Subject: Self-cleaning cat litter box

Hello,

We sell cat products online and want our own self-cleaning litter box, 100,000 a year. Most returns in this category come from boxes that arrive broken, jam on wet clumps or cannot be washed properly.

It has to suit cats from 1 to 8.2 kg, standing on 6 kg of clay litter. We will list it as a 65 L box, gross inside volume. The way in should be at least 220 mm wide and 180 mm high, and no more than 210 mm above the floor, because old cats use it too. Closed up, the machine must fit a space 550 mm wide, 600 mm deep and 560 mm high. Without litter it should weigh under 9 kg, so that one person can carry it.

After each visit it should take out clumps of 25 to 50 mm within 90 seconds. Waste should end in a bag, with room for 7 L or 3 kg. Owners also want to change the whole litter fill without scooping. Litter on paws should not end up all over the room.

It must never start with a cat inside, must stop and back off if it touches one, and must stay where it is if the power fails. The app needs each cat's weight.

It will use our approved adapter: 12 V, 2 A, with a 5.5 x 2.1 mm plug. We will state 12 W on the label. Everything that litter touches must be washable, with no tools needed to get at it and no electrics in the way.

The carton will see parcel drops of 600 mm. Customers should have no more than a few loose pieces to fit, again without tools.

The maker is a plastics moulder. Their moulds can have side slides but no lifters, so please keep that in mind.

Regards,
Product manager

# The design

## What the cat, litter and waste ask for

- Standing load: (8.2 + 6) kg × 9.81 = 140 N on the bed, and 80 N on the step.
- Clay litter at about 1.2 kg/L makes 6 kg a 5 L fill.
- Everything on the floor: 7.2 + 6 + 3 + 8.2 = 24.4 kg, or 240 N.
- The inside gets wet and is washed, so wires should stay out of it.

## A turning drum with the bin inside

| Choice | Option | At the brief's limits | Result |
|---|---|---|---|
| Cleaning | Rake over a flat bed | A 420 mm bed, 92 mm for a 7 L box (510 wide, 150 high) and some 60 mm to park the rake make 572 mm | Fits, but the tines stay in wet litter, where clumps stick and jam |
| | Turning drum | 530 mm deep | Chosen |
| Waste | Drawer under the drum | 7 L over 500 × 540 mm is 26 mm high; with 10 mm for walls, the step rises from 187 to 223 mm | Over 210 |
| | Bin in the drum's upper side | No added height | Chosen |
| Drive | Toothed ring round the waist | The bin's cover takes 105° out of it, and the drum needs more than a turn | Fails |
| | Wheel on the rear wall | Complete circle | Chosen |
| Weighing | Cells under the bed | Wires must follow 490° of turning | Loses |
| | One cell in each foot | Nothing in the drum is wired | Chosen |

The drum is a barrel 482 mm across. Its axis stands 262 mm up, so with a 7 mm gap the saddle's lowest point is only 262 − 241 − 7 = 14 mm above the floor. That keeps the step low.

## Separating clumps from litter

The drum turns 205° forward. Litter falls through a sieve with slots of 5.5 to 7 mm into a chamber behind a curved guide plate. Two blades behind the sieve hold it there while the drum is upside down. Clumps slide over the plate, between two fences, into a mouth 72 × 220 mm.

A hood stands over the mouth. On the way back the clumps slide out under its flap into the bag. A steel weight, 8 × 40 mm, swings the flap as the drum turns, so it needs no motor or wire.

For a litter change the drum first turns 285° backward, which brings the litter round to the guide plate, and then goes to the dumping position. The owner fits an empty bag first.

At 7.5°/s a clean takes 2 × 205 / 7.5 = 55 s.

## Turning six kilograms off centre

For the litter alone the worst angle is near half a turn, when it lies beside the axis, between the plate at 133 mm and the shell at 238 mm. Its lever is about 186 mm: 6 × 9.81 × 0.186 = 11 N m.

The worm gearmotor gives 3 N m at 5 rpm. Through 13 and 52 teeth that is 12 N m at 1.25 rpm, or 11 N m after friction: no more than the litter alone needs. At the dumping angle the litter's share is about 10 N m, but three kilograms of waste can add 3 × 9.81 × 0.14 = 4 N m. At 14 N m the motor runs above its rating for some seconds, but below the 20 N m peak. The worm locks itself, which is meant to hold the drum without power.

Teeth of module 4 on 130 mm centres see 12 / 0.104 = 115 N, or 5.6 / 0.026 = 215 N at the motor's current limit of 5.6 N m. Thirteen teeth would be undercut at standard depth; a profile shift of 0.25 prevents it, and the wheel takes the opposite shift.

With the drum estimated at 3.8 kg, the loaded drum weighs 21 kg, and with the cat mid-length about 103 N goes to each end. At the rear a 60 mm journal runs in two half bushes 16 mm long, where the teeth's 215 N is the larger load: 215 / (60 × 16) = 0.2 MPa. At the front the neck rests on two rollers, 31° each side of the bottom: 103 / (2 cos 31°) = 60 N each.

## Getting in to empty and wash

The cover spans 105° of the skin. Two sprung sliders, pinched together, free it. Upside down, the waste would draw its edge off the catches, so each catch has a lip that enters a notch in its bolt.

To wash, the owner pulls out the step, opens a buckle, folds the arch over the rear bearing aside and lifts the drum off. Sieve, rim and tray come out through the entry. The rim is an open ring, because a closed one of that size would not pass a 254 mm hole.

## Pieces, materials and moulds

At 100,000 a year almost every piece is injection moulded. Slides form the openings that a straight pull cannot.

| Pieces | Material | Process, and what it asks |
|---|---|---|
| Shells, cover, guide plate, sieve, tray rim, mouth frame, flap and clip, hub cap | PP: resists urine, and flexes at snaps | Moulded; the drum splits at the waist so that cores can leave |
| Tray | TPE: folds through the entry | Moulded |
| Base halves, fascia, upright, arch, their backs, step, buckle, entry ring, latch plate and case, buttons, feet, cell retainers | ABS: stiff, holds its size | Moulded, mostly 2.5 mm walls |
| Pinion, stub shaft, rollers, sliders, hinge pins | Acetal: slides dry | Moulded |
| Drum wheel, half bushes | PA6: runs against acetal | Moulded |
| Hinge arm and box | PA6-GF30: stiff in a thin swan neck | Moulded, side slides |
| Control strip; window, light pipes | PS; PC | Moulded |
| Motor plate | Galvanised steel DX51D | Stamped flat |
| Drive key | Zinc | Die cast |
| Flap rod; springs | Stainless 304 | Cold headed; coiled |
| Mat, backing | EVA foam | Pressed; die cut |

The shells meet in a 10 mm lap with eight barbs and three screws. The barbs latch in windows that run right through the lip, where slides can form them.

Gearmotor, load cells, jack, magnets, steel pins and screws are bought.

## Leads and sensing

The main board sits in the right side of the base. Eight leads reach it: supply, motor, Hall, front and four cells. Motor and Hall leads share one 20 mm hole. Two Hall switches read magnets in the wheel. An infrared sensor and the feet detect a cat; a sudden rise in motor current reverses the drum.

## Order of assembly

Cells, feet, board and jack go into the floor pan, then the fascia and the upright with its motor. Leads are laid while the pan is open. The base top follows, with the pinion after it. The finished drum is lowered in, and arch, buckle and step close the job. The customer refits the step, lays the mat and plugs in.

## Check against the brief

The changes required below before release are not yet in the model: it still has the weaker tray rim, rear shell and step legs and the unshortened scoop.

| Target | Verdict |
|---|---|
| 550 × 600 × 560 mm closed | Met: 482 × 530 × 503 |
| Under 9 kg | Met as drawn: 7.2 kg specified, and an estimated 7.75 kg with the mat; to be checked again with the stronger rim, rear shell and legs, for which 9 − 7.75 = 1.25 kg is left |
| 65 L gross | Met: 69.3 L outside, less 2.4 L of wall, is about 67 L, bin included |
| Entry 220 × 180 mm, 210 mm up | Met in the middle: 254 wide, 202 high, 187 up; over the step's edges the round opening leaves about 175, so the buyer must say whether the middle counts, or the opening must grow |
| 90 s | Met at the motor's rated speed: 55 s; to be tested with a full drum and bag, which the 12 W limit slows |
| Clumps of 25 to 50 mm | To be tested; sticky ones in the front 50 mm of the bed may stay, unless the front fence is extended once the scoop is shorter |
| 7 L, 3 kg of waste | Volume met, at about 9 L; 3 kg with a full litter fill exceeds the motor's rating briefly, 14 against 11 N m: its maker must confirm that, or a stronger one is needed |
| Litter change without scooping | To be tested |
| Litter kept off the floor | To be tested: ridged step and 498 × 399 mm mat |
| 8.2 kg cat on 6 kg of litter | Missed by estimate: tray rim and rear shell reach their lasting limit well below 140 N, and the step's legs at about 80 N, with nothing left for a jump. Before release all three need thicker or ribbed sections, worked out for a landing cat and then tested; they add weight, and the rim must still wind out through the entry |
| No start with a cat inside; cat's weight from 1 kg | To be tested; the link to the app isn't in the model yet |
| Back off on touch | To be tested, and missed at the step: a 2.1 N m rise is 16 N at the guide plate, which passes the step's scoop at about 11 mm. Before release the scoop must be shortened until neither a paw nor a child's finger can be trapped there; how far, and how much more litter then gets out, has to be worked out |
| Holds without power | Not shown: 14 N m × 13 / 52 = 3.5 N m at the gearmotor's shaft, rated at 3 N m; its holding torque has to be established |
| 12 V, 12 W | 12 V met: the jack fits the plug, and the motor's limit of 1.5 A plus 0.2 A for the electronics is within 2 A. 12 W not yet shown, with 0.8 A × 12 V = 9.6 W for the motor at rated torque and up to 0.6 A × 3.3 V = 2 W for the electronics, together 11.6 W; the converter's losses must be measured and stay under 0.4 W. At its limit the motor would take 1.5 A × 12 V = 18 W, so above rated torque the controller must lower its voltage (not in the model yet), down to 9.6 / 1.5 = 6.4 V, to hold it to the same 9.6 W; the full 12 − 2 = 10 W would leave nothing for losses in the 3.3 V converter. A full drum then turns more slowly, which has to be tested against the 90 s |
| Washing without tools | Met for drum and step; the guide plate is washed in the drum. The saddle, over the board, can only be wiped: to be agreed with the buyer |
| Few loose pieces, no tools | Met: step, mat, adapter |
| Side slides, no lifters | Not shown for every piece; the moulder has to check each mould |
| 600 mm drops | To be tested; nothing holds the neck down on its rollers, so the packing must |

One more question is open. The cover needs about 685 mm of height as it swings open, so in a 560 mm space the machine must be pulled out first; will the buyer take that?

design.py (build123d, millimetres) builds the pieces and their assembly, and ends with product, the parts list, where each made piece names the folder of its shop programs. Its other words: bodies: what moves as one, the first standing still; joins: how the copies of a body hold; joints: a tree, each at 0 in the pose drawn; after: joints that move first; holds_by: the pair that keeps a setting, or hand, or load; stops: copies that meet at the end of a range; couples: gears, screws, belts and cables; springs: their two ends; cables: drawn only; order: each copy with the way it comes from, and how far; show: about six seconds of the product at work; comes_out: pulls right out; beside: lies by the product; in_place: wound, tied or threaded where it sits; limbs: a latch, tab or flap that bends as part of its piece; carries: the load of its use; yearly: how many are made in a year; spec: the ratings, loads, sizes and flows of such a product; aside: pushed off its place meanwhile; drives: what moves each axis; tools: tool points with their payload. Part 1 of 3:

FILE: design.py
"""Self-cleaning cat litter box: a 65 L globe, with its waste bin inside, turns in the saddle of a weighing base."""
import math
from functools import cache

from build123d import *


# ---- Mouldings in general
WALL, RIB, DRAFT, FINE = 2.5, 1.5, 1, 0.6  # FINE: draft of ribs, bores and long faces
CORNER, ROOT = WALL / 2, 0.8  # radius of inside corners between walls, and at the roots of webs and housings
SHUT_OFF, GATE_SINK = 4, 0.7  # lean of steel that shuts on steel, and room for a gate's vestige
BOSS, PILOT, CLEAR = 7, 2.8, 3.9  # for 3.5 thread-forming screws
SMALL_BOSS, SMALL_PILOT, SMALL_CLEAR = 6, 2.3, 3.3  # for 2.9 screws

# ---- Base: a stadium section, split at its widest line
BASE_W, BASE_H, BASE_D, FLOOR_Z, REAR_EDGE = 482, 138, 498, 6, 10
BASE_R, BASE_X = BASE_H / 2, (BASE_W - BASE_H) / 2
SPLIT_Z, TOP_Z = FLOOR_Z + BASE_R, FLOOR_Z + BASE_H
SADDLE_GAP, SADDLE_FRONT, TROUGH_R, TROUGH_Y = 7, 32.5, 148, 12
SIDE_SCREWS = [(s * 222, y, 102) for s in (-1, 1) for y in (40, 172, 324, 452)]
SADDLE_SCREWS = [(s * x, y, z) for s in (-1, 1) for x, y, z in ((80, 22, 100), (100, 70, 50), (100, 426, 50))]  # the first props a roller
WEB_TURNS = (35, 0, 0, -35)  # the webs of the side screws run square to the saddle
CROSS_RIBS, LONG_RIBS, RIB_TOP = (110, 179, 248, 317, 386), (-120, -60, 60, 120), 20
LOCATORS = range(20, 480, 57)
GRIP_X, GRIP_W, GRIP_L, GRIP_TOP = 197, 32, 110, 48
JACK_AT = (185, 52)
CABLE_HOLE, CABLE_HOLE_D = (118, 54), 20  # passes a six-way JST XH plug
FORKS = {"cell 1": ((0, 42, 26), 2, 90), "cell 4 across": ((0, 450, 26), 2, 90), "cell 4": ((128, 340, 25), 2, 0), "cell 3": ((138, 340, 25), 2, 0),
         "hall": ((152, 340, 34), 3.5, 0), "motor": ((164, 340, 40), 4, 0)}  # place, diameter and heading of the lead that each holds

# ---- Feet and load cells
FEET = [(s * 146, y) for s in (-1, 1) for y in (54, 428)]
CELL, CELL_T, CELL_Z, TONGUE_W, FOOT_SCREW = 34, 2.5, 11, 12, 2.5
RETAINER_W, RETAINER_L, RETAINER_SCREW, FOOT_D, PAD_D, PAD_H = 40, 58, 23.5, 27, 20, 2
FOOT_GAP, LEAD_SLOT = 0.6, (13, 8)  # overloaded, the foot's rim meets the cell's frame; the slot passes a three-way JST XH plug

# ---- Fascia and controls
CROWN, STRIP_H, STRIP_T = 10, 36, 1.5
RECESS_W, RECESS_Z, RECESS_Y = 175, 112, -2.5
WINDOW_W, WINDOW_H = 20, 10
STRIP_GATE_UP, STRIP_GATE_D = 13, 5  # a pocket in the fascia takes the vestige of the gate on the strip's back
BUTTON_X, BUTTON_D, BUTTON_ARM, LAMP_UP, LAMP_D = (41, 65), 13, 24, 13, 2.5
FASCIA_SCREWS, LUG_Y = [(s * x, z) for s in (-1, 1) for x, z in ((122, 30), (204, 62))], 9

# ---- Step
STEP_W, STEP_FRONT, STEP_BACK, STEP_BOTTOM, STEP_TOP, STEP_WING = 166, -12, 72, 119, 187, 177
SCOOP_R, SCOOP_TILT, SCOOP_RIDGES, WING_R = 117, 32, 6, 6
LEG_X, LEG_W, LEG_Y, LEG_T, LEG_END, LEG_CORNER = 51, 24, 6.3, 2.9, 116, 1.2

# ---- Globe, about its centre; angles count clockwise from the crown at home
AXIS_Y, AXIS_Z, TURNED = 248, 262, -34
GLOBE_R, GLOBE_WALL, HUB_FLAT = 241, 2.8, 60
SKIN = [(640, 11), (250, 24), (63, 87)]  # arcs from the waist to the end wall: radius, and the slope at which each ends
NECK_R, NECK_END, ENTRY_R, RING_FRONT, RING_BACK = 142, -228, 127, -232.5, -200  # the entry is 254 across
RING_R, NECK_ROOT = NECK_R - WALL - 0.8, 3.5
RING_SCREW_R, RING_SCREWS = 134, (45, 135, 225, 315)
LAP, LAP_R, LAP_PLAY, BARB, BARB_W, BARB_Y = 10, GLOBE_R - GLOBE_WALL / 2, 0.2, 0.8, 16, 4.8
BARBS, BACKED, BACKED_AT = range(60, 300, 30), (60, 90, 120, 180, 240, 270), 3.2  # square barbs all round the waist, and those that have a rib on each side
BIN_FROM, BIN_TO, BIN_R, BIN_CORNER, LEDGE, BIN_DRAFT, SEAM = -75, 30, 144, 40, 4, 2.1, 0.7
BIN_AT = (BIN_FROM + BIN_TO) / 2
REBATE = GLOBE_WALL + 0.05
SHELL_SCREWS = [(-71, 180), (-45, 156.5), (26.3, 192)]  # angle, radius
DRAINS, DRAIN_D = [(-35, -172), (35, -172)], 8
PRESS, PIN_GRIP = 0.09, 0.03  # the knurls of the flap rod and of the bought pins are drawn as these interferences
GUIDE_ARC, GUIDE_T = [(-121, -55), (-133, 5), (-129, 66)], 2.4
GUIDE_LUGS, GUIDE_LUG_Y, GUIDE_LUG_L = [(-160, -36), (-165, 16.5)], 200, 35
GUIDE_RIB_X, GUIDE_RIB_Y, GUIDE_RIB_Z, GUIDE_LIP = -148, GUIDE_LUG_Y - 10, -48, 12  # a rib stiffens the plate's lower edge; the lip backs the sieve's top bar and leaves its slots open
SEAL_GAP, SEAL_SHORT = 0.5, 7  # the plate's upper rib closes the chamber under the bin's corner; it ends short of the corner's lowest line, clear of the screwdriver
FENCE_FROM, FENCE_ANGLE, FENCE_H, FENCE_T = (206, 58), 50, 32, 3.3  # two fences funnel the clumps from the plate's ends to the mouth
SCOOP_GAP = 25  # finger room between the step's scoop and the front fence
SIEVE_TOP, SIEVE_LEAN, SIEVE_T, SIEVE_END, SIEVE_BAND, SIEVE_BAR = (-124, -62), 42, 3, 204, 36, 3
SIEVE_PITCH, SIEVE_COLUMN, SIEVE_ROW, SIEVE_PEG = 10, 29, 8.5, 4.4
SIEVE_SNAP, LOUVRE_T, LOUVRE_GAP = 0.4, 2.8, 1.4
LOUVRES = {SIEVE_BAND: 30, SIEVE_BAND + 3 * SIEVE_ROW: 22}  # place and height of the blades behind the sieve's cross bars: litter falls in between them, and they keep it in the chamber while the globe dumps
TRAY_Z, TRAY_T, TRAY_RING, RIM_DROP, RIM_T, RIM_PEG_X = -148, 2, 125, 18, 2.4, 60  # 5 L of litter reach the rim's lower edge
RIM_BITE, RIM_BEAD = 0.45, 2.5  # the bead squeezes the tray's edge by a fifth
TRAY_IN = GLOBE_WALL
STUDS, STUD_D, STUD_Z = (30, 90, 145, 183, 202), 5, -157  # studs of the rim that button the tray's edge, by their distance from the waist
RIM_SPLIT, RIM_GAP = -45, 1.2  # the rim is an open ring: pulled by its fin, it winds out through the entry
TAB_W, TAB_STEM, TAB_NECK, TAB_H, END_TAB_X, END_TAB_W = 16, 6, 3.5, 6.4, 46, 8

# ---- Cover hinge: a swan-neck arm whose two sprung pins click into a box under the skin
HINGE_AT, HINGE_SEAM, COVER_OPEN = (-20, 227), 2.2, 100
ARM_R, ARM_T, ARM_RIB, ARM_W, ARM_TOP, ARM_END, ARM_LEAN = 27, 4.5, 4, 100, 50, 76, 2
ARM_SCREWS, COVER_RIBS = [(x, y) for x in (46, 68) for y in (-34, 34)], (-34, 0, 34)
PIN_D, PIN_L, PIN_TIP_D, PIN_TIP_L, PIN_PLAY, KNUCKLE_R = 6.1, 14, 4.6, 4, 0.25, 4.7
BOX_T, BOX_SIDE, BOX_BACK, BOX_LIP, BOX_EAR, BOX_FLANGE = 3, 4.5, -10, 21.5, -9.5, 11
BOX_FLOOR, BOX_HALF = -ARM_R - ARM_T - ARM_RIB - 1, ARM_W / 2 + 0.3

# ---- Cover latch, with the globe's radius along +Z
LATCH_AT, LATCH_L, LATCH_W, FINGER_Y = 19, 134, 36, 49
LATCH_HOLE, LATCH_SINK, LIP_ROOT = (30, 129), 1.3, 0.6  # the hole clears the radius at the root of the plate's lip
SLIDER_Z, SLIDER_TOP, SLIDER_W, SLIDER_L, SLIDER_TRAVEL = 221, 233.5, 28, 30, 6
BOLT_REACH, BOLT_W, BOLT_T, BOLT_BEVEL, CATCH_Y, CATCH_H = 31, 12, 3, 2, 51, 5
CATCH_L, CATCH_LIP, NOTCH_PLAY, NOTCH_LEAD = 12, 2.5, 0.5, 1.2  # each bolt hooks behind a lip of its catch, so that the loaded cover cannot draw in
BOLT_HEEL, HEEL_PLAY = (2, 2.5), 0.2  # width and depth of the heels that run along the outside of the case
CASE_HALF, CASE_WALL, CASE_DRAFT = SLIDER_W / 2 + 0.25, 2, 3
LATCH_SCREWS, CASE_FLOOR = [(x, y) for x in (-10, 10) for y in (-21, 21)], 3.2
SPRING_D, SPRING_WIRE, SPRING_FITTED, SPRING_FREE, SPRING_COILS = 6, 0.6, 20, 24, 10

# ---- Flap unit: a hood over the mouth, which opens towards the bin's low end and takes the neck of the waste bag
MOUTH_W, MOUTH_L, MOUTH_T, MOUTH_TOP, MOUTH_DEEP = 72, 220, 2.2, 156, 13
HOOD_R, CHEEK_R, BAG_LIP, HOOK_Y, HOOK_W, HOOK_L = 22, 32, 11, 96, 14, 11
FLAP_X, FLAP_HUB, FLAP_W, FLAP_L, FLAP_CORNER, FLAP_SLOPE, HEEL = 6, 3.8, 75, 217, 12, 50, 8  # it opens by its slope, and then lies in line with the hood's roof
LUG_T, LUG_IN = 4.2, 107.4
ROD_D, ROD_EDGE, ROD_HEAD = 3, 0.3, (5, 1.2)
WEIGHT_X, WEIGHT_D, WEIGHT_L, CLIP_SCREW_X = 15, 8, 40, 42

# ---- Drive and rear bearing
MODULE, PINION_TEETH, GEAR_TEETH, SHIFT, BACKLASH = 4, 13, 52, 0.25, 0.3
CENTRES = MODULE * (PINION_TEETH + GEAR_TEETH) / 2
GEAR_Y, GEAR_W, WEB_Y, WEB_T, PINION_W = 219, 12, 223, 3, 13.5
GEAR_SCREW_R, HUB_SCREW_R, SPIGOT_D, SPIGOT_END = 56, 17, 12, WEB_Y + WEB_T - GATE_SINK
GATE_LUG_R, GATE_LUG_W = 37, 3.2  # the gear's gate lies between the bush and its screws
JOURNAL_R, JOURNAL_END, COLLAR_R, SEAT_R, BUSH_SCREW_R = 30, 250.4, 32.5, 33.2, 43
COLLAR_ROOT = 1  # radius between journal and collar; the bushes are chamfered to clear it
HALL_AT, HALL_R, DUMP_AT, EMPTY_AT = -120, (72, 88), 205, -285  # turned back so far, the litter pours over the bin's end wall and comes round to the funnel
MAGNETS, MAGNET_D, MAGNET_H = [(HALL_AT, HALL_R[0]), (HALL_AT + DUMP_AT, HALL_R[1]), (HALL_AT + EMPTY_AT, HALL_R[1])], 8, 3  # home, dumping, emptying
SHAFT_D, SHAFT_FLAT, SHEET, MOTOR_CLEAR = 8, 7, 1.52, 3.4
KEY_L, KEY_W, KEY_CORNER = 28, 14, 2
KEY_T, KEY_PLAY, KEY_SINK, WASHER_D, WASHER_T = 11.5, 0.03, 2.2, 9, 0.8  # the screw's head is sunk clear of the globe
MOTOR_HOLES = [(x, z) for x in (-14, 14) for z in (12, -28)]  # 28 x 40 pattern of a 4058 worm gearbox
PLATE_HOLES, PLATE_Y = [(-52, 6), (52, 6), (-32, -42), (32, -42)], 19.2
ROLLER_D, ROLLER_W, ROLLER_Y, ROLLER_ANGLE, ROLLER_PIN = 24, 7.2, 24.5, 31, 5

# ---- Upright and arch, about the globe's axis at their front face
UPRIGHT_Y, UPRIGHT_R, UPRIGHT_D, UPRIGHT_FOOT = 467, 142, 49, FLOOR_Z + WALL - AXIS_Z
WELL_R, WELL_D, SEAT_D, POCKET_R = 116, 14.5, 38, 35
FLANGE_R, FLANGE_D = BUSH_SCREW_R + 5, WELL_D + 4.6  # the half bushes lie sunk in the well's floor
UPRIGHT_SCREWS = [(s * 124, -76) for s in (-1, 1)]
ARCH_SCREW_R, ARCH_SCREWS, BACK_BOSS = 129, (-62, 0, 62), 9
SEAT_HOLES = {True: (14, 10), False: (-17, 4)}  # height and diameter of the hole in the seat's floor, in the arch and in the upright
TOP_MOUNTS, PAN_MOUNTS = [(s * 124, 136) for s in (-1, 1)], [(s * 120, 20) for s in (-1, 1)]  # x, and z above the floor
ARCH_HINGE_X, ARCH_KNUCKLE, ARCH_PIN, ARCH_RIB = -143, 5.2, 4, -12
ARCH_PIN_L, ARCH_PIN_HEAD = 48, (7, 1.5)  # its head keeps the open arch on
BUCKLE_AT, BUCKLE_Y, BUCKLE_W, BUCKLE_OPEN, BUCKLE_SPRING = (136.5, -17), 31.3, 34, 15, -24
BUCKLE_FACE, BUCKLE_T, BUCKLE_ENDS, BUCKLE_EAR, BUCKLE_LEDGE = 5, 2.8, (-33, 30), 4.2, 138.8

# ---- Boards
BOARD_T, BOARD_CORNER = 1.6, 2
HALL_LEAD, FRONT_LEAD = ["+3V3", "HOME", "END", "GND"], ["+3V3", "SDA", "SCL", "LAMP_CLEAN", "LAMP_POWER", "KEY_CLEAN", "KEY_POWER", "GND"]
MAIN_AT, MAIN_SIZE, MAIN_HOLES = (172, 134, 30), (76, 100), [(x, y) for x in (-33, 33) for y in (-45, 45)]
MAIN_SOCKETS = {"supply": (19, 43), "motor": (0, 43), "hall": (-19, 43), "front": (-12, -43), "cell 1": (-32, -28), "cell 2": (-32, -14), "cell 3": (-32, 0), "cell 4": (-32, 14)}
FRONT_AT, FRONT_SIZE, FRONT_HOLES, FRONT_SOCKET = (32, 7.6, SPLIT_Z), (116, 44), [(x, y) for x in (-52, 52) for y in (-15, 15)], (-10, -13)
SENSOR_H = 1.6  # the infrared sensor on the front board
HALL_SIZE, HALL_HOLES, HALL_Y, HALL_SOCKET = (40, 34), [(-15, 0), (15, 0)], 24.5, (0, 0)

# ---- Mat
MAT_W, MAT_L, MAT_CORNER, MAT_AT = 498, 399, 36, (18, -212)
MAT_T, BACKING_T, TAPE_W, TAPE_T, MAT_PITCH, MAT_WEB = 4, 2, 10, 0.8, 13, 3.3

UP, DOWN, BACK, FRONT, RIGHT, LEFT = (0, 0, 1), (0, 0, -1), (0, 1, 0), (0, -1, 0), (1, 0, 0), (-1, 0, 0)
SIDES = (-1, 1)
LOW = (Align.CENTER, Align.CENTER, Align.MIN)


# ======== Drawing aids
def sin(a):
    return math.sin(math.radians(a))


def cos(a):
    return math.cos(math.radians(a))


def tan(a):
    return math.tan(math.radians(a))


def clock(angle, r, y=0):
    """The point at radius r from the Y axis, clockwise from the top as seen from the front."""
    return (r * sin(angle), y, r * cos(angle))


def across(y):
    """Sketch plane square to Y: its x is X, its y is Z."""
    return Plane.XZ.offset(-y)


def post(at, way, d, length, draft=FINE):
    """A round boss or core pin, d across at its start, that narrows along way."""
    plane = Plane(at, z_dir=way)
    return Solid.make_cone(d / 2, d / 2 - length * tan(draft), length, plane) if draft else Solid.make_cylinder(d / 2, length, plane)


def pilot(at, way, d, depth):
    """The drafted core pin for a thread-forming screw; d is its mean diameter."""
    return post(at, way, d + depth * tan(FINE), depth)


def block(xs, ys, zs, way=UP, draft=FINE, r=0, end=0):
    """A rib, pad or pocket between the given limits that narrows along way; r rounds its corners, end the edges of its far face."""
    spans, k = (sorted(xs), sorted(ys), sorted(zs)), [abs(v) for v in way].index(1)
    origin = [sum(s) / 2 for s in spans]
    origin[k] = spans[k][way[k] < 0]
    length, w, h = (spans[(k + i) % 3][1] - spans[(k + i) % 3][0] for i in range(3))
    plane = Plane(origin, x_dir=[int(i == (k + 1) % 3) for i in range(3)], z_dir=way)
    with BuildPart() as p:
        for at, less in ((0, 0), (length, length * tan(draft))):
            with BuildSketch(plane.offset(at)):
                if 2 * r >= min(w, h):
                    SlotOverall(max(w, h) - 2 * less, min(w, h) - 2 * less, rotation=90 * (h > w))
                elif r:
                    RectangleRounded(w - 2 * less, h - 2 * less, r - less)
                else:
                    Rectangle(w - 2 * less, h - 2 * less)
        loft(ruled=True)
        if end:
            fillet(faces().sort_by(Axis(origin, way))[-1].edges(), end)
    return p.part


def box(xs, ys, zs):
    return Solid.make_box(*(abs(b - a) for a, b in (xs, ys, zs)), Plane([min(s) for s in (xs, ys, zs)]))


def prism(points, plane, length):
    """A polygon, drawn out along the plane's normal."""
    return Solid.extrude(plane * Face(Wire.make_polygon(points)), plane.z_dir * length)


def between(first, y0, second, y1):
    """The drafted solid between two outlines that lie square to Y."""
    return Solid.make_loft([across(y0) * first, across(y1) * second], ruled=True)


MERIDIAN = Plane((0, 0, 0), x_dir=DOWN, z_dir=RIGHT)  # its x is the radius, its y is Y


def turned(points):
    """A polygon of (radius, y), revolved about Y."""
    return Solid.revolve(MERIDIAN * Face(Wire.make_polygon(points)), 360, Axis.Y)


def seat(at, way):
    """Place of a screw whose head bears at a point and whose tip points along way."""
    return Plane(at, z_dir=-Vector(way)).location


def both_ends(shape):
    return [shape, shape.mirror(Plane.XZ)]


def inside_corners(shape, longer=0):
    """The edges, over a given length, at which two faces meet in a sharp inside corner."""
    normals = {}
    for face in shape.faces():
        for edge in face.edges().filter_by(lambda e: e.length > longer):
            normals.setdefault(edge, []).append(face.normal_at(edge @ 0.5))
    return ShapeList(edge for edge, (one, *other) in normals.items() if other and one.get_angle(other[0]) > 35 and one.cross(other[0]).dot(edge % 0.5) < 0)


def nearest(*points):
    """The corners of the sketch in hand that lie at these points."""
    return [vertices().sort_by_distance(at)[0] for at in points]


# ======== The globe's skin
def skin_arcs():
    r, y, start = GLOBE_R, 0, 0
    for radius, end in SKIN:
        centre = (r - radius * cos(start), y - radius * sin(start))
        yield centre, radius, start, end
        r, y, start = centre[0] + radius * cos(end), centre[1] + radius * sin(end), end


def skin(slope, inset=0):
    """(radius, y) of the point where the skin has that slope."""
    (r, y), radius = next((c, radius) for c, radius, start, end in skin_arcs() if slope <= end)
    return r + (radius - inset) * cos(slope), y + (radius - inset) * sin(slope)


def skin_r(y, inset=0):
    return next(c[0] + math.sqrt((radius - inset) ** 2 - (y - c[1]) ** 2) for c, radius, start, end in skin_arcs() if y <= skin(end, inset)[1])


def end_wall(r, inset=0):
    """Distance from the waist to the shallow cone that closes each end."""
    r0, y0 = skin(SKIN[-1][1], inset)
    return y0 + (r0 - max(r, HUB_FLAT)) / tan(SKIN[-1][1])


def skin_y(r, inset):
    """Distance from the waist to the skin, on the end wall or on the arc that leads into it."""
    (r0, y0), radius, start, end = list(skin_arcs())[-1]
    return end_wall(r, inset) if r < skin(end, inset)[0] else y0 + math.sqrt((radius - inset) ** 2 - (r - r0) ** 2)


@cache
def barrel(inset=0):
    """The globe's outer form, or a form parallel to it."""
    with BuildPart() as p:
        with BuildSketch(MERIDIAN):
            with BuildLine():
                r, y = skin(SKIN[0][1], inset)
                ThreePointArc((r, -y), skin(0, inset), (r, y))
                for s in SIDES:
                    for centre, radius, start, end in list(skin_arcs())[1:]:
                        ThreePointArc(*[(r, s * y) for r, y in (skin(a, inset) for a in (start, (start + end) / 2, end))])
                r, y = skin(SKIN[-1][1], inset)
                flat = end_wall(0, inset)
                Polyline((r, y), (HUB_FLAT, flat), (0, flat), (0, -flat), (HUB_FLAT, -flat), (r, -y))
            make_face()
        revolve(axis=Axis.Y)
    return p.part


def bin_outline(inset):
    """The sector that the bin takes out of the globe, seen from the front."""
    half, centre = (BIN_TO - BIN_FROM) / 2, BIN_R + BIN_CORNER
    corner, radius = half - math.degrees(math.asin(BIN_CORNER / centre)), BIN_CORNER - inset
    at = lambda a, r: Vector(r * sin(BIN_AT + a), r * cos(BIN_AT + a))
    with BuildLine() as line:
        ThreePointArc(*[at(a, BIN_R + inset) for a in (-corner, 0, corner)])
        tips = []
        for s in SIDES:
            hub = at(s * corner, centre)
            side = hub + at(s * (half + 90), radius)
            ThreePointArc(at(s * corner, BIN_R + inset), hub + at(s * (half + corner + 270) / 2, radius), side)
            tips.append(side + at(s * half, 100))
            Line(side, tips[-1])
        Polyline(tips[0], at(0, 420), tips[1])
    return line.wire()


@cache
def sector(inset):
    """The bin's sector, drafted from the waist to both ends."""
    reach = 230
    with BuildPart() as p:
        add(both_ends(between(bin_outline(inset + BIN_DRAFT), 0, bin_outline(inset + BIN_DRAFT * (1 - reach / end_wall(BIN_R))), reach)))
    return p.part


@cache
def hull(inset):
    """The globe less the bin and the cover's rebate."""
    with BuildPart() as p:
        add(barrel(inset))
        add(sector(-inset) - barrel(REBATE + inset), mode=Mode.SUBTRACT)
        add(sector(LEDGE - inset), mode=Mode.SUBTRACT)
    return p.part


HINGE = Rot(0, BIN_FROM, 0) * Pos(HINGE_AT[0], 0, HINGE_AT[1])  # Y is the hinge's axis, X points to the cover
ARM = HINGE * Rot(0, BIN_AT - BIN_FROM, 0)  # Z points to the cover's middle
BIN_WALL = LEDGE + BIN_DRAFT - HINGE_AT[0]  # the face of the bin's wall, from the hinge's axis
LATCH = Rot(0, LATCH_AT, 0)
SIEVE = Plane((SIEVE_TOP[0], 0, SIEVE_TOP[1]), x_dir=BACK, z_dir=(cos(SIEVE_LEAN), 0, -sin(SIEVE_LEAN))).location  # Z faces the cat
FRONT_HALF = box((-300, 300), (-300, 0), (-300, 300))


def shell_openings():
    """What the core takes out at the front shell's rim: the bin's mouth, and the notch for the hinge box."""
    w, length = MOUTH_W / 2 + MOUTH_T + 0.3, MOUTH_L / 2 + MOUTH_T + 0.7
    w += length * tan(FINE)
    mouth = block((-w, w), (-length, 0), (BIN_R - 8, BIN_R + 10), FRONT)
    notch = HINGE * block((BIN_WALL - 10, BIN_WALL + 2), (-BOX_HALF - BOX_SIDE - 0.7, 0), (BOX_FLOOR - BOX_T - 1.2, 20), FRONT) & barrel(GLOBE_WALL)
    return [mouth, notch]


@cache
def half_shell():
    """What both shells have in common, drawn as the front one."""
    with BuildPart() as p:
        add(hull(0) & FRONT_HALF)
        add(hull(GLOBE_WALL), mode=Mode.SUBTRACT)
        add(shell_openings(), mode=Mode.SUBTRACT)
        # catch of the cover's latch, with its ramp
        add(LATCH * catch())
        add(LATCH * catch_way(), mode=Mode.SUBTRACT)
        # inside: catches over the tray's rim, and the sieve's cradle; its lower edge lies between the left catch and a stop
        side = math.sqrt((GLOBE_R - GLOBE_WALL) ** 2 - RIM_TOP**2)
        inside = [rim_catch(s * RIM_PEG_X, 14, -end_wall(BIN_R, 1), -end_wall(BIN_R, 9), 0) for s in SIDES]
        inside += [rim_catch(s * (side + 2), 12, -85, -TAB_W / 2 - 3, 0.2) for s in SIDES]
        inside += [SIEVE * sieve_cradle()]
        inside += [SIEVE * block((-85, 0), (SIEVE_DOWN * (sieve_depth(0) - 4), SIEVE_DOWN * (sieve_depth(0) + 8)), (-SIEVE_T / 2 - 3.3, -SIEVE_T / 2 - 0.1), RIGHT, 0.55)]
        add([shape & barrel(1) for shape in inside])
    return p.part


SIEVE_DOWN = 1 if (SIEVE * Pos(0, 1, 0)).position.Z < SIEVE_TOP[1] else -1
CATCH_Z, CATCH_X = SLIDER_Z + BOLT_T + 0.3, BOLT_REACH - 7
RIM_TOP = TRAY_Z + RIM_T + 0.1
LIP_BEHIND = (SIEVE.inverse() * Pos(GUIDE_ARC[0][0], 0, GUIDE_ARC[0][1])).position.Z  # the face of the guide plate's lip, from the sieve's middle


def rim_catch(x, w, root, tip, sunk):
    """A ledge over the tray's rim, with a lead-in under its tip."""
    lead_in = prism([(tip - 4, RIM_TOP - 0.5), (tip + 0.5, RIM_TOP - 0.5), (tip + 0.5, RIM_TOP + 1.6)], Plane.YZ.offset(x - w), 2 * w)
    return block((x - w / 2, x + w / 2), (root, tip), (RIM_TOP - sunk, RIM_TOP + 3 + sunk), BACK, 0.55) - lead_in


def sieve_cradle():
    """A hook round the sieve's peg."""
    root, length, jaw = -end_wall(0), end_wall(0) - SIEVE_END - 0.4, LIP_BEHIND + SIEVE_PEG - SIEVE_SNAP
    with BuildPart() as p:
        add(post((root, 0, 0), RIGHT, SIEVE_PEG + 4.6, length))
        add(block((root, root + length), (-8, 8), (LIP_BEHIND + 0.1, 8), RIGHT), mode=Mode.INTERSECT)
        add(post((root, 0, 0), RIGHT, SIEVE_PEG + 0.4, length, -FINE), mode=Mode.SUBTRACT)
        add(block((root, root + length), (0, -SIEVE_DOWN * 8), (-8, jaw - 0.1), RIGHT, -FINE), mode=Mode.SUBTRACT)
    return p.part


def catch():
    """Lug on the bin's wall that a latch bolt slides under, with the lip that enters the bolt's notch."""
    wall, ys = CATCH_Z * tan(BIN_TO - LATCH_AT) - LEDGE, (-CATCH_Y - CATCH_L, -CATCH_Y)
    return block((CATCH_X, wall + 0.6), ys, (CATCH_Z, CATCH_Z + CATCH_H), FRONT) + block((CATCH_X, CATCH_X + CATCH_LIP), ys, (SLIDER_Z, CATCH_Z + 1), FRONT)


def catch_way():
    """The core's finger that forms the catch's ramp; it tapers, and leaves a shallow groove in the bin's wall."""
    def outline(y, low):
        deep, grow = ((CATCH_Y + CATCH_H - y) * tan(lean) for lean in (FINE, SHUT_OFF))
        wall = lambda z: z * tan(BIN_TO - LATCH_AT) - (LEDGE + BIN_DRAFT * (1 - CATCH_Y / end_wall(BIN_R))) / cos(BIN_TO - LATCH_AT) + 0.1 + deep
        z0, z1 = low - max(CATCH_Y - y, 0) * tan(SHUT_OFF), CATCH_Z + CATCH_H + 0.3 + grow
        return Wire.make_polygon([(CATCH_X - 1 - grow, z0), (wall(z0), z0), (wall(z1), z1), (CATCH_X - 1 - grow, z1)])
    stations = [(0, SLIDER_Z - 0.1), (CATCH_Y + 0.01, SLIDER_Z - 0.1), (CATCH_Y + 0.02, CATCH_Z + 0.6), (CATCH_Y + CATCH_H, CATCH_Z + CATCH_H + 0.1)]
    with BuildPart() as p:
        for (y0, low0), (y1, low1) in (stations[:2], stations[2:]):
            add(between(outline(y0, low0), -y0 + (y0 > 0) * 0.03, outline(y1, low1), -y1))
    return p.part


def barb_spans(more):
    """For each barb, the side of the globe that it faces, and its width, drawn out square to that side."""
    for angle in BARBS:
        side = 90 * round(angle / 90)
        x, w = LAP_R * sin(angle - side), BARB_W / 2 + more
        yield side, Rot(0, side, 0) * box((x - w, x + w), (-LAP - 1, 0), (BIN_R, 2 * GLOBE_R))


def window_band(r):
    return turned([(r, 0.1 - BARB_Y), (2 * GLOBE_R, 0.1 - BARB_Y), (2 * GLOBE_R, 0.2 - LAP), (r, 0.2 - LAP)])


def barb_windows():
    """The barbs' pockets run right through the front shell's lip, so that side cores can form them."""
    return [(side, window_band(LAP_R - 0.3) & span) for side, span in barb_spans(0.5)]


def lap(groove):
    """The rear shell's tongue with its barbs, or the front shell's groove for it, all round but for the bin."""
    inner, lean = GLOBE_R - GLOBE_WALL, LAP * tan(FINE)
    if groove:
        r = LAP_R + LAP_PLAY / 2
        return turned([(inner - 2, 0), (r + 0.4, 0), (r, -1.2), (r - lean, -LAP - 0.2), (inner - 2, -LAP - 0.2)]) - sector(-GLOBE_WALL - 3.6)
    r = LAP_R - LAP_PLAY / 2
    tip = r + LAP_PLAY + BARB - lean / 2
    barb = turned([(r - 0.6, -BARB_Y), (tip, -BARB_Y), (tip - 0.02, -BARB_Y - 1), (r - 0.4, 0.3 - LAP), (r - 0.6, 0.3 - LAP)])
    tongue = turned([(inner, 0), (r, 0), (r - lean, 1.5 - LAP), (r - 0.45, -LAP), (inner + lean, -LAP)])
    return tongue + [barb & span for side, span in barb_spans(0)] - sector(-GLOBE_WALL - 4)


def shell_lugs(length):
    """Screw bosses in the bin, tied to its wall, drawn on the front shell."""
    for (angle, r), toward in zip(SHELL_SCREWS, (-90, 180, 90)):
        at = Rot(0, angle, 0) * Pos(0, 0, r) * Rot(0, toward, 0)
        yield at * post((0, 0, 0), FRONT, BOSS + 0.6, length)
        yield at * block((-1.2, 1.2), (-length, 0), (2, 8), FRONT)


def guide_bosses(d, play):
    return [post((x, GUIDE_LUG_Y + play, z), BACK, d, 15, -FINE) & barrel(1) for x, z in GUIDE_LUGS]


def make_front_shell():
    with BuildPart() as p:
        add(half_shell())
        add(lap(groove=True), mode=Mode.SUBTRACT)
        add([window for side, window in barb_windows()], mode=Mode.SUBTRACT)
        # ribs behind the tongue make it follow the lip, whatever the two shells shrink, and keep the barbs in
        r = GLOBE_R - GLOBE_WALL
        rib = turned([(r - 2.4, 0), (r - 1.3, 0), (r - 0.15, -3), (r - 0.05, -LAP - 0.2), (r + 1, -LAP - 0.2), (r - 2, -62), (r - 3, -62)]) & block((-1.6, 1.6), (-62, 0), (BIN_R, GLOBE_R + 5), BACK)
        add([Rot(0, a + s * BACKED_AT, 0) * rib for a in BACKED for s in SIDES])
        # neck, which runs on the rollers, and the opening for the entry ring
        root, lean = -end_wall(NECK_R, 1), (-end_wall(NECK_R, 1) - NECK_END) * tan(FINE)
        track = ROLLER_Y - AXIS_Y
        add(turned([(NECK_R - NECK_ROOT, root), (NECK_R + 1.5 * lean, root), (NECK_R, track), (NECK_R - (track - NECK_END) * tan(FINE), NECK_END), (NECK_R - WALL, NECK_END)]))
        add(post((0, NECK_END, 0), BACK, 2 * (ENTRY_R + WALL + 0.6), 30, 0), mode=Mode.SUBTRACT)
        add([post(clock(a, RING_SCREW_R, NECK_END), BACK, SMALL_CLEAR, 22, 0) for a in RING_SCREWS], mode=Mode.SUBTRACT)
        add(list(shell_lugs(14)))
        add([pilot(clock(a, r), FRONT, PILOT, 12) for a, r in SHELL_SCREWS], mode=Mode.SUBTRACT)
        # pointed pegs that carry the guide plate
        peg = turned([(0, -0.3), (CLEAR / 2 - 0.05, -0.3), (CLEAR / 2 - 0.1, 3.5), (0.5, 8), (0, 8)])
        add([boss.mirror(Plane.XZ) for boss in guide_bosses(CLEAR + 1.3, 0.3)] + [Pos(x, -GUIDE_LUG_Y, z) * peg for x, z in GUIDE_LUGS])
    return p.part


def make_rear_shell():
    with BuildPart() as p:
        add(half_shell().mirror(Plane.XZ))
        add(lap(groove=False))
        add([lug.mirror(Plane.XZ) for lug in shell_lugs(3)])
        add([post(clock(a, r), BACK, CLEAR, 3, 0) for a, r in SHELL_SCREWS], mode=Mode.SUBTRACT)
        # spigot and bosses for the gear; the spigot carries the gate, and ends short of the stub shaft
        wall = end_wall(0, 1)
        add(post((0, wall, 0), BACK, SPIGOT_D, SPIGOT_END - wall))
        add(post((0, wall - 3, 0), BACK, SPIGOT_D - 2 * WALL, SPIGOT_END - GLOBE_WALL + 3 - wall), mode=Mode.SUBTRACT)
        for a in range(0, 360, 60):
            add([post(clock(a, GEAR_SCREW_R, wall), BACK, BOSS + 0.5, WEB_Y - wall), post(clock(a, GEAR_SCREW_R, wall), FRONT, BOSS, wall - WEB_Y + 13)])
            add(pilot(clock(a, GEAR_SCREW_R, WEB_Y), FRONT, PILOT, 11), mode=Mode.SUBTRACT)
        for a in range(0, 360, 120):
            add(post(clock(a, HUB_SCREW_R, wall), BACK, BOSS + 1, WEB_Y - wall))
            add(post(clock(a, HUB_SCREW_R, WEB_Y), FRONT, CLEAR, 12, 0), mode=Mode.SUBTRACT)
        # bosses for the guide plate, and two drains under the tray
        add(guide_bosses(BOSS, 0))
        add([pilot((x, GUIDE_LUG_Y, z), BACK, PILOT, 9.5) for x, z in GUIDE_LUGS], mode=Mode.SUBTRACT)
        add(drains(), mode=Mode.SUBTRACT)
    return p.part


def drains():
    return [post((x, 190, z), BACK, DRAIN_D, 30, 0) for x, z in DRAINS]


def make_entry_ring():
    rim, face = RING_R, NECK_END - 0.5
    lean = (RING_BACK - RING_FRONT) * tan(FINE)
    with BuildPart() as p:
        with BuildSketch(MERIDIAN):
            Polygon((ENTRY_R, RING_FRONT), (rim, face), (rim, face + WALL), (ENTRY_R + WALL, RING_FRONT + 3), (ENTRY_R + WALL - lean, RING_BACK), (ENTRY_R - lean, RING_BACK), align=None)
            fillet(vertices().sort_by(Axis.Y)[0], 1.5)
            fillet(nearest((ENTRY_R + WALL, RING_FRONT + 3)), ROOT)
        revolve(axis=Axis.Y)
        for a in RING_SCREWS:
            foot = -end_wall(RING_SCREW_R - SMALL_BOSS / 2)
            add(post(clock(a, RING_SCREW_R, face), BACK, SMALL_BOSS + 0.3, foot - face))
            add(pilot(clock(a, RING_SCREW_R, foot), FRONT, SMALL_PILOT, foot - face - 1), mode=Mode.SUBTRACT)
    return p.part


def latch_opening(grow=0):
    w, length = LATCH_HOLE
    return block((-w / 2 - grow, w / 2 + grow), (-length / 2 - grow, length / 2 + grow), (SLIDER_TOP, GLOBE_R + 3), UP, -FINE, w)


def latch_outline(grow=0):
    return block((-LATCH_W / 2 - grow, LATCH_W / 2 + grow), (-LATCH_L / 2 - grow, LATCH_L / 2 + grow), (SLIDER_TOP, GLOBE_R + 3), UP, -FINE, LATCH_W)


def make_bin_cover():
    with BuildPart() as p:
        add(barrel(0) & sector(SEAM))
        add(barrel(GLOBE_WALL), mode=Mode.SUBTRACT)
        edge, reach = HINGE_SEAM + BIN_DRAFT, 230  # a wider seam lets the hinged edge swing past the shell
        seam = [(-5, -reach), (edge - BIN_DRAFT * reach / end_wall(BIN_R), -reach), (edge, 0), (edge - BIN_DRAFT * reach / end_wall(BIN_R), reach), (-5, reach)]
        add(Rot(0, BIN_FROM, 0) * prism(seam, Plane.XY.offset(BIN_R), GLOBE_R), mode=Mode.SUBTRACT)
        # ribs and bosses for the hinge arm
        web = prism([(10, ARM_TOP), (ARM_END, ARM_TOP), (185, 116), (10, 116)], across(ARM_W / 2), ARM_W)
        inside = [web & block((0, 190), (y - 0.95, y + 0.95), (ARM_TOP, 120), UP, -0.5) for y in COVER_RIBS]
        inside += [post((x, y, ARM_TOP), UP, BOSS, 60, -FINE) for x, y in ARM_SCREWS]
        add([ARM * shape & barrel(1) for shape in inside])
        add([ARM * post((x, y, ARM_TOP), UP, PILOT + 0.1, 40) & barrel(GLOBE_WALL) for x, y in ARM_SCREWS], mode=Mode.SUBTRACT)
        add([LATCH * latch_opening(), LATCH * (latch_outline(SEAM) - barrel(LATCH_SINK))], mode=Mode.SUBTRACT)  # the seam round the latch plate has room for its gate's vestige
    return p.part


BOX_ROOF = GLOBE_WALL + 0.1
STOP_Z = math.sqrt(skin_r(ARM_W / 2 - 0.2, BOX_ROOF + BOX_T) ** 2 - (BOX_LIP + HINGE_AT[0]) ** 2) - HINGE_AT[1]
LEG_ANGLE = math.degrees(math.atan2(STOP_Z, BOX_LIP) - math.asin(ARM_T / 2 / math.hypot(STOP_Z, BOX_LIP))) - COVER_OPEN + BIN_AT - BIN_FROM  # open, the leg meets the box's roof


def arm_taper():
    """The arm's width, drafted both ways from the hinge."""
    less = lambda z: ARM_W / 2 - abs(z) * tan(DRAFT)
    return prism([(s * less(z), s * z) for s in SIDES for z in (-60, 0, 60)], Plane.YZ.offset(-20), ARM_END + 40)


PIN_END = BOX_HALF + 0.05  # the pins' shoulders bear on the box's sides
PIN_SEAT = PIN_END - PIN_L - SPRING_FITTED


def pin_bores():
    return [post((0, s * PIN_SEAT, 0), (0, s, 0), PIN_D + PIN_PLAY, ARM_W, 0) for s in SIDES]


def arm_section(rib):
    """Leg, swan neck and flange; a rib deepens the first two on their outer side."""
    outer, under = ARM_R + ARM_T + rib, ARM_TOP - ARM_T
    at = lambda r, a: (r * cos(a), r * sin(a))
    wall = lambda r, z: (r / cos(ARM_LEAN) + z * tan(ARM_LEAN), z)
    knee = lambda r, aside: at(r, LEG_ANGLE + math.degrees(math.asin(aside / r)))
    inside, outside = knee(ARM_R, ARM_T / 2), knee(outer, -ARM_T / 2 - 1.6 * rib)
    with BuildSketch(Plane.XZ) as s:
        with BuildLine():
            ThreePointArc(*[at(ARM_T / 2, LEG_ANGLE + a) for a in (90, 180, 270)])
            for r, side, corner, z, end in ((ARM_R, 90, inside, ARM_TOP, ARM_END - 0.15), (outer, 270, outside, under, ARM_END)):
                Line(at(ARM_T / 2, LEG_ANGLE + side), corner)
                ThreePointArc(corner, at(r, LEG_ANGLE / 2), at(r, -ARM_LEAN))
                Polyline(at(r, -ARM_LEAN), wall(r, z), (end, z))
            Line((ARM_END - 0.15, ARM_TOP), (ARM_END, under))
        make_face()
        for corner, radius in ((inside, 1), (outside, ARM_T + 1), (wall(ARM_R, ARM_TOP), ARM_T + 2), (wall(outer, under), 2)):
            fillet(vertices().sort_by_distance(corner)[0], radius)
    return s.sketch


def make_hinge_arm():
    under = ARM_TOP - ARM_T
    with BuildPart() as p:
        extrude(arm_section(ARM_RIB), ARM_W, both=True)
        add(block((-10, ARM_END + 5), (ARM_RIB - ARM_W / 2, ARM_W / 2 - ARM_RIB), (-40, ARM_TOP + 1), UP, 0.52), mode=Mode.SUBTRACT)
        extrude(arm_section(0), ARM_W, both=True)
        add(arm_taper(), mode=Mode.INTERSECT)
        add(both_ends(turned([(0, PIN_SEAT - 4), (ARM_T / 2 - 0.2, PIN_SEAT - 4), (KNUCKLE_R, PIN_SEAT - 0.5), (KNUCKLE_R, ARM_W / 2 - 0.1), (0, ARM_W / 2 - 0.1)])))
        add(pin_bores(), mode=Mode.SUBTRACT)
        add([post((x, y, under), UP, CLEAR, ARM_T, 0) for x, y in ARM_SCREWS], mode=Mode.SUBTRACT)
    return p.part


def make_hinge_pin():
    r, tip, end = PIN_D / 2, PIN_TIP_D / 2, PIN_L + PIN_TIP_L
    with BuildPart() as p:
        add(turned([(0, 0), (r - 0.4, 0), (r, 0.4), (r, PIN_L), (tip, PIN_L), (tip, end - 0.8), (tip - 0.8, end), (0, end)]))
        add(pin_core(0), mode=Mode.SUBTRACT)
    return p.part


def pin_core(more):
    return post((0, -more, 0), BACK, 2.8 + 2 * more * tan(DRAFT), PIN_L + 2 + more, DRAFT)


def box_room():
    """The hinge box's inside, the gap in its roof, and the ramps that press the pins in as the arm enters."""
    room = block((BOX_BACK, BIN_WALL + 6), (-BOX_HALF, BOX_HALF), (BOX_FLOOR, 20), RIGHT, -FINE)
    with BuildPart() as ramps:
        for x, deep, wide in ((PIN_TIP_D, 0, 0.6), (BIN_WALL + 6, 3.4, 2.4)):
            with BuildSketch(Plane.YZ.offset(x)):
                Rectangle(2 * (BOX_HALF + deep), PIN_TIP_D + wide)
        loft(ruled=True)
    return [room & HINGE.inverse() * barrel(BOX_ROOF + BOX_T), room & box((BOX_LIP, 50), (-ARM_W, ARM_W), (0, 20)), ramps.part]


def pin_holes():
    return [post((0, s * (BOX_HALF - 1), 0), (0, s, 0), PIN_TIP_D + PIN_PLAY, 40, 0) for s in SIDES]


def make_hinge_box():
    half, floor, reach = BOX_HALF + BOX_SIDE + 0.3, BOX_FLOOR - BOX_T - 0.3, BOX_HALF + BOX_SIDE + BOX_FLANGE
    local = lambda shape: HINGE.inverse() * shape
    with BuildPart() as p:
        add(block((BOX_BACK - BOX_T, BIN_WALL), (-half, half), (floor, 20), LEFT))
        # a flange behind the bin's wall and two ears in front of it trap the box between the shells
        behind = BIN_WALL - GLOBE_WALL - 0.1
        add(box((behind - BOX_T - 0.6, behind), (-reach, reach), (floor - 7, BOX_EAR)) - local(sector(LEDGE - GLOBE_WALL - 0.1)))
        for s in SIDES:
            add(block((BIN_WALL - 0.4, BIN_WALL + BOX_T), (s * BOX_HALF, s * reach), (BOX_EAR + 0.2, 20), RIGHT, DRAFT))
        add(local(barrel(BOX_ROOF)), mode=Mode.INTERSECT)
        add(box_room() + pin_holes(), mode=Mode.SUBTRACT)
        on_wall = lambda e: abs(e.center().X - behind) < 0.6  # the root that the notch's edge comes close to takes a smaller radius
        fillet([e for e in inside_corners(p.part, 28) if not on_wall(e)], BOX_T / 2)
        fillet([e for e in inside_corners(p.part, 28) if on_wall(e)], 0.5)
    return p.part


def finger_holes():
    return [block((-11, 11), (s * FINGER_Y - 12.5, s * FINGER_Y + 12.5), (SLIDER_TOP, GLOBE_R + 3), UP, -DRAFT, 11) for s in SIDES]


def make_latch_plate():
    with BuildPart() as p:
        add(latch_outline() & barrel(-0.5))
        add(barrel(LATCH_SINK), mode=Mode.SUBTRACT)
        # lip that locates it and keeps the sliders down, and screw bosses
        inset = LIP_ROOT + 0.2
        w, length = LATCH_HOLE[0] / 2 - inset - WALL - 0.1, LATCH_HOLE[1] / 2 - inset - RIB
        lip = latch_opening(-inset) - block((-w, w), (-length, length), (SLIDER_TOP - 1, GLOBE_R + 3), UP, FINE, w)
        add(lip & box((-30, 30), (-80, 80), (SLIDER_TOP + 0.2, GLOBE_R)) & barrel(0.5))
        fillet(inside_corners(p.part), LIP_ROOT)
        for x, y in LATCH_SCREWS:
            add(post((x, y, GLOBE_R - 1), DOWN, SMALL_BOSS + 0.3, GLOBE_R - SLIDER_Z))
            add(pilot((x, y, SLIDER_Z - 1), UP, SMALL_PILOT, GLOBE_R - SLIDER_Z - 0.5), mode=Mode.SUBTRACT)
        add(finger_holes(), mode=Mode.SUBTRACT)
    return p.part


def bolt_slots():
    return [block((-25, 25), (s * (FINGER_Y - BOLT_W / 2 - SLIDER_TRAVEL), s * (FINGER_Y + BOLT_W / 2 + 0.1)), (SLIDER_Z - 0.2, GLOBE_R), UP, -SHUT_OFF) for s in SIDES]


def make_latch_case():
    w, length, floor = CASE_HALF, FINGER_Y + SLIDER_L / 2 + 0.05, SLIDER_Z - 1
    with BuildPart() as p:
        add(block((-w - CASE_WALL, w + CASE_WALL), (-length - CASE_WALL, length + CASE_WALL), (floor - CASE_FLOOR, GLOBE_R), UP, -CASE_DRAFT, w + CASE_WALL))
        add(block((-w, w), (-length, length), (floor, GLOBE_R), UP, -FINE, w), mode=Mode.SUBTRACT)
        fillet(inside_corners(p.part), 1)
        add(barrel(GLOBE_WALL), mode=Mode.INTERSECT)
        add(bolt_slots(), mode=Mode.SUBTRACT)
        end = FINGER_Y - SLIDER_L / 2 - SPRING_FITTED
        for s in SIDES:
            add([block((x - 0.8, x + 0.8), (s * 28, s * 60), (floor, SLIDER_Z)) for x in (-7, 7)])  # rails
            add(block((-4.6, 4.6), (s * (end - 1.6), s * (end + 5)), (floor, floor + 7)))  # spring seat
            add(block((-SPRING_D / 2 - 0.2, SPRING_D / 2 + 0.2), (s * end, s * (end + 6)), (floor, floor + 8), UP, -FINE), mode=Mode.SUBTRACT)
        add([post((x, y, floor - CASE_FLOOR), UP, SMALL_CLEAR, CASE_FLOOR, 0) for x, y in LATCH_SCREWS], mode=Mode.SUBTRACT)
    return p.part


def slider_well():
    return block((-12.2, 12.2), (-13.2, 13.2), (2, SLIDER_TOP - SLIDER_Z), DOWN, DRAFT, 13)


def bolt_bevels():
    """The bevel that meets the catch's ramp as the cover is pressed shut."""
    edge = BOLT_W / 2
    return [prism([(edge - BOLT_BEVEL, 0), (edge + 0.5, 0), (edge + 0.5, BOLT_BEVEL), (edge, BOLT_BEVEL)], Plane.YZ.offset(s * (SLIDER_W / 2 + 1)), s * BOLT_REACH) for s in SIDES]


def bolt_notches():
    """The notch for the catch's lip."""
    near, far, root, edge = CATCH_X - 3 * NOTCH_PLAY, CATCH_X + CATCH_LIP + NOTCH_PLAY, CATCH_Y - FINGER_Y - NOTCH_PLAY, BOLT_W / 2
    outline = [(near, root), (far, root), (far, edge - NOTCH_LEAD), (far + NOTCH_LEAD, edge), (near, edge)]
    return [prism([(s * x, y) for x, y in outline], Plane.XY, BOLT_T) for s in SIDES]

def make_latch_slider():
    with BuildPart() as p:
        add(block((-SLIDER_W / 2, SLIDER_W / 2), (-SLIDER_L / 2, SLIDER_L / 2), (0, SLIDER_TOP - SLIDER_Z), UP, FINE, SLIDER_W))
        Box(2 * BOLT_REACH, BOLT_W, BOLT_T, align=LOW)  # bolt on one side, guide on the other
        add(block((-0.9, 0.9), (-SLIDER_L / 2 - 4, -SLIDER_L / 2 + 1), (0, 4.2)))  # spring spigot
        add([slider_well(), *bolt_bevels(), *bolt_notches()], mode=Mode.SUBTRACT)
        fillet(inside_corners(p.part, 10), 1)  # the well's floor
        x, (w, deep) = CASE_HALF + CASE_WALL + (CASE_FLOOR + 1) * tan(CASE_DRAFT) + HEEL_PLAY, BOLT_HEEL
        add([block((s * x, s * (x + w)), (0.5 - BOLT_W / 2, BOLT_W / 2 - BOLT_BEVEL - 0.5), (-deep, 0), DOWN) for s in SIDES])  # heels, which take the bolt's pull
    return p.part


def make_spring():
    with BuildPart() as p:
        Cylinder(SPRING_D / 2, SPRING_FITTED, align=LOW)
        Cylinder(SPRING_D / 2 - SPRING_WIRE, SPRING_FITTED, align=LOW, mode=Mode.SUBTRACT)
    return p.part


FLAP_ROD_L = 2 * (LUG_IN + LUG_T)
FLAP_Z = FLAP_W * sin(FLAP_SLOPE) + FLAP_HUB * cos(FLAP_SLOPE)  # over the flange, on which its edge rests
HOOD_H = FLAP_Z - FLAP_HUB


def rod_profile():
    """(radius, length) from the tip to the head; it is knurled under the head."""
    r, (head, high) = ROD_D / 2, ROD_HEAD
    return [(0, 0), (r - ROD_EDGE, 0), (r, ROD_EDGE), (r, FLAP_ROD_L), (head / 2, FLAP_ROD_L), (head / 2, FLAP_ROD_L + high), (0, FLAP_ROD_L + high)]


def make_flap_rod():
    return spun(rod_profile())


def hood_form(inside):
    """The hood as a solid, or the way through it: up through the mouth, round its back, and out between the cheeks."""
    wall, low = MOUTH_T * (not inside), -MOUTH_DEEP * inside
    at = lambda half, z: half - z * tan(FINE)
    w, length, roof, eave = MOUTH_W / 2, MOUTH_L / 2 + wall, HOOD_H - MOUTH_T + wall, FLAP_X + 2.3
    back = [(at(w + wall, low), low), (at(w + wall, roof), roof)]
    front = [(eave, roof), (eave, HOOD_H), (-at(w, HOOD_H), HOOD_H), (-at(w, low), low)] if inside else [(0.1 - w + roof * tan(SHUT_OFF), roof), (0.1 - w, low)]
    with BuildPart() as p:
        with BuildSketch(Plane.XZ):
            Polygon(*back, *front, align=None)
            fillet(vertices().sort_by_distance(back[1])[0], HOOD_R - MOUTH_T + wall)
            if not inside:
                fillet(vertices().sort_by_distance(front[0])[0], CHEEK_R)
        extrude(amount=length + 1, both=True)
        add(prism([(s * at(length, z), z) for s, z in ((-1, low), (1, low), (1, FLAP_Z), (-1, FLAP_Z))], Plane.YZ.offset(-MOUTH_W), 2 * MOUTH_W), mode=Mode.INTERSECT)
    return p.part


TAB_TOP = math.sqrt((BIN_R + LEDGE - GLOBE_WALL + BIN_DRAFT * (1 - (MOUTH_L / 2 + 8) / end_wall(BIN_R))) ** 2 - 10**2) - 0.15 - MOUTH_TOP


def mouth_windows():
    """The windows over the two tabs that hook under the bin's floor."""
    end = MOUTH_L / 2 + MOUTH_T
    flare = -TAB_TOP * tan(SHUT_OFF)
    return [block((-10.5 - flare, 10.5 + flare), (s * (end - 2), s * (end + 5.5 + flare)), (TAB_TOP, 0), DOWN, SHUT_OFF) & block((-20, 20), (s * (end + 0.05), s * (end + 10)), (TAB_TOP, 0), DOWN) for s in SIDES]


def make_mouth_frame():
    w, length = MOUTH_W / 2 + MOUTH_T, MOUTH_L / 2 + MOUTH_T
    edge, stand = w + BAG_LIP, w + 3.3
    with BuildPart() as p:
        # flange: the bag's neck goes over the hood, and its drawstring lies in the groove under this lip
        add(block((-edge, edge), (-length - BAG_LIP, length + BAG_LIP), (-MOUTH_T, 0), UP, DRAFT, BAG_LIP))
        for s in SIDES:  # hooks for the drawstring's loops
            ys = (s * HOOK_Y - HOOK_W / 2, s * HOOK_Y + HOOK_W / 2)
            add([block((-edge - HOOK_L, 1 - edge), ys, (-MOUTH_T, 0), UP, DRAFT, 2), block((0.2 - edge - HOOK_L, 3 - edge - HOOK_L), (ys[0] + 0.5, ys[1] - 0.5), (0, 5), UP, DRAFT, 1)])
        # collar, tabs, and ribs that stand on the bin's floor
        add(block((-w, w), (-length - 0.4, length + 0.4), (-MOUTH_DEEP, -MOUTH_T), DOWN, FINE, 3))
        add([block((-10, 10), (s * (length - 1), s * (length + 5)), (-MOUTH_DEEP, TAB_TOP), DOWN) for s in SIDES])
        floor = math.sqrt((BIN_R + LEDGE + BIN_DRAFT) ** 2 - (stand - RIB / 2) ** 2) - MOUTH_TOP
        add([block((s * stand - RIB / 2, s * stand + RIB / 2), (-length, length), (floor, -MOUTH_T), DOWN) for s in SIDES])
        add(hood_form(False))  # the cheeks end over the mouth's edge, where the core can reach them
        add([hood_form(True), *mouth_windows()], mode=Mode.SUBTRACT)
        for s in SIDES:  # lugs of the hinge
            with BuildSketch(across(s * (LUG_IN + LUG_T / 2))):
                with Locations((FLAP_X, FLAP_Z)):
                    Circle(FLAP_HUB)
                Polygon((FLAP_X - 4.4, HOOD_H - MOUTH_T), (FLAP_X + 4.4, HOOD_H - MOUTH_T), (FLAP_X + 3.7, FLAP_Z + 0.8), (FLAP_X - 3.7, FLAP_Z + 0.8), align=None)
            extrude(amount=LUG_T / 2, both=True)
        add(post((FLAP_X, -FLAP_L, FLAP_Z), BACK, ROD_D - PRESS, 2 * FLAP_L, 0), mode=Mode.SUBTRACT)
    return p.part


def make_flap():
    top, end = MOUTH_T - FLAP_HUB, FLAP_L / 2
    outline = lambda inset, zs, draft: block((2 + inset, FLAP_W - inset), (inset - end, end - inset), zs, UP, draft, FLAP_CORNER - inset)
    with BuildPart() as p:
        add(outline(0, (-FLAP_HUB, top), DRAFT))
        add(outline(1, (top, top + 1.5), DRAFT) - outline(2.5, (top, top + 1.5), -DRAFT))
        for s in SIDES:  # knuckles, each with a heel that meets the hood's roof
            with BuildSketch(across(s * (LUG_IN - 0.4 - LUG_T / 2))):
                Circle(FLAP_HUB - 0.3)
                Polygon((-HEEL, -FLAP_HUB), (14, -FLAP_HUB), (14, top), (1.2, FLAP_HUB - 0.6), (-1.8, FLAP_HUB - 0.9), (0.1 - HEEL, top), align=None)
            extrude(amount=LUG_T / 2, both=True)
        add(post((0, -FLAP_L, 0), BACK, ROD_D + 0.4, 2 * FLAP_L, 0), mode=Mode.SUBTRACT)
        add(post((CLIP_SCREW_X, 0, top), UP, SMALL_BOSS + 0.2, WEIGHT_D + 0.1))
        add(pilot((CLIP_SCREW_X, 0, top + WEIGHT_D + 0.1), DOWN, SMALL_PILOT, WEIGHT_D + 0.6), mode=Mode.SUBTRACT)
        add(block((CLIP_SCREW_X - 14, CLIP_SCREW_X - 8), (-4, 4), (top, top + 1.5)))  # key for the clip
    return p.part


def clip_body(inset):
    w, height = WEIGHT_D / 2 + 2.3 - inset, WEIGHT_D + 2.1 - inset
    with BuildPart() as p:
        add(block((WEIGHT_X - w, WEIGHT_X + w), (-WEIGHT_L / 2 - 2.4 + inset, WEIGHT_L / 2 + 2.4 - inset), (0, height), UP, DRAFT, 2.6 - inset))
        add(block((WEIGHT_X, CLIP_SCREW_X + 9 - inset), (-w, w), (0, height), UP, DRAFT, 2.6 - inset))
    return p.part


def make_flap_clip():
    with BuildPart() as p:
        add(clip_body(0))
        add(clip_body(2), mode=Mode.SUBTRACT)
        with Locations((CLIP_SCREW_X, 0, WEIGHT_D + 2.1)):
            Hole(SMALL_CLEAR / 2)
    return p.part


def guide_section(near, far):
    """The guide plate's arc, between two distances behind its face."""
    arc = Edge.make_three_point_arc(*GUIDE_ARC)
    centre, radius = arc.arc_center, arc.radius
    with BuildPart() as p:
        with BuildSketch(Plane.XZ):
            with Locations(centre):
                Circle(radius + far)
                Circle(radius + near, mode=Mode.SUBTRACT)
            with Locations((-GLOBE_R / 2 - 50, 10)):
                Rectangle(GLOBE_R - 40, 160, mode=Mode.INTERSECT)
        extrude(amount=GLOBE_R, both=True)
    return p.part


def guide_lip():
    """Corners of the lip that backs the sieve's top bar."""
    top, down, back = Vector(GUIDE_ARC[0]), Vector(-sin(SIEVE_LEAN), -cos(SIEVE_LEAN)), Vector(-cos(SIEVE_LEAN), sin(SIEVE_LEAN))
    return [tuple(v)[:2] for v in (top, top + down * GUIDE_LIP, top + down * GUIDE_LIP - Vector(GUIDE_T / cos(SIEVE_LEAN), 0), top + back * GUIDE_T)]


FLOOR_R = BIN_R + LEDGE - GLOBE_WALL  # the underside of the bin's floor, at the globe's ends
FENCE_END = -MOUTH_W / 2 - MOUTH_T - 0.5


def under_floor(deep):
    return turned([(FLOOR_R - deep, 0), (FLOOR_R, 0), (FLOOR_R, GLOBE_R), (FLOOR_R - deep, GLOBE_R)])


def fence():
    """The rear fence: it runs under the bin's floor from the plate's corner to the end of the mouth, on a gusset.."""
    arc, root, (y, z) = Edge.make_three_point_arc(*GUIDE_ARC), GUIDE_ARC[1][0] - GUIDE_T, FENCE_FROM
    slant = Pos(0, y, z) * Rot(FENCE_ANGLE, 0, 0)
    with BuildPart() as p:
        add(block((root, FENCE_END), (MOUTH_L / 2, y), (z - 6, FLOOR_R), RIGHT) & under_floor(GUIDE_T))
        add(slant * box((root, 0), (-GLOBE_R, 0), (-GLOBE_R, GLOBE_R)), mode=Mode.INTERSECT)
        add(slant * block((root, FENCE_END), (-FENCE_T / 2, FENCE_T / 2), (0, GLOBE_R), RIGHT, 0.55) & under_floor(FENCE_H))
        add(post((arc.arc_center.X, 0, arc.arc_center.Y), BACK, 2 * arc.radius + GUIDE_T, GLOBE_R, 0), mode=Mode.INTERSECT)
    return p.part


def scoop_room():
    """What the front fence leaves free, so that it passes the step's scoop no closer than the plate does."""
    r, y = -GUIDE_ARC[1][0] + 1, STEP_BACK - AXIS_Y + SCOOP_GAP
    return turned([(0, -GLOBE_R), (r, -GLOBE_R), (r, y - 8), (r - 40, y + 12), (0, y + 12)])
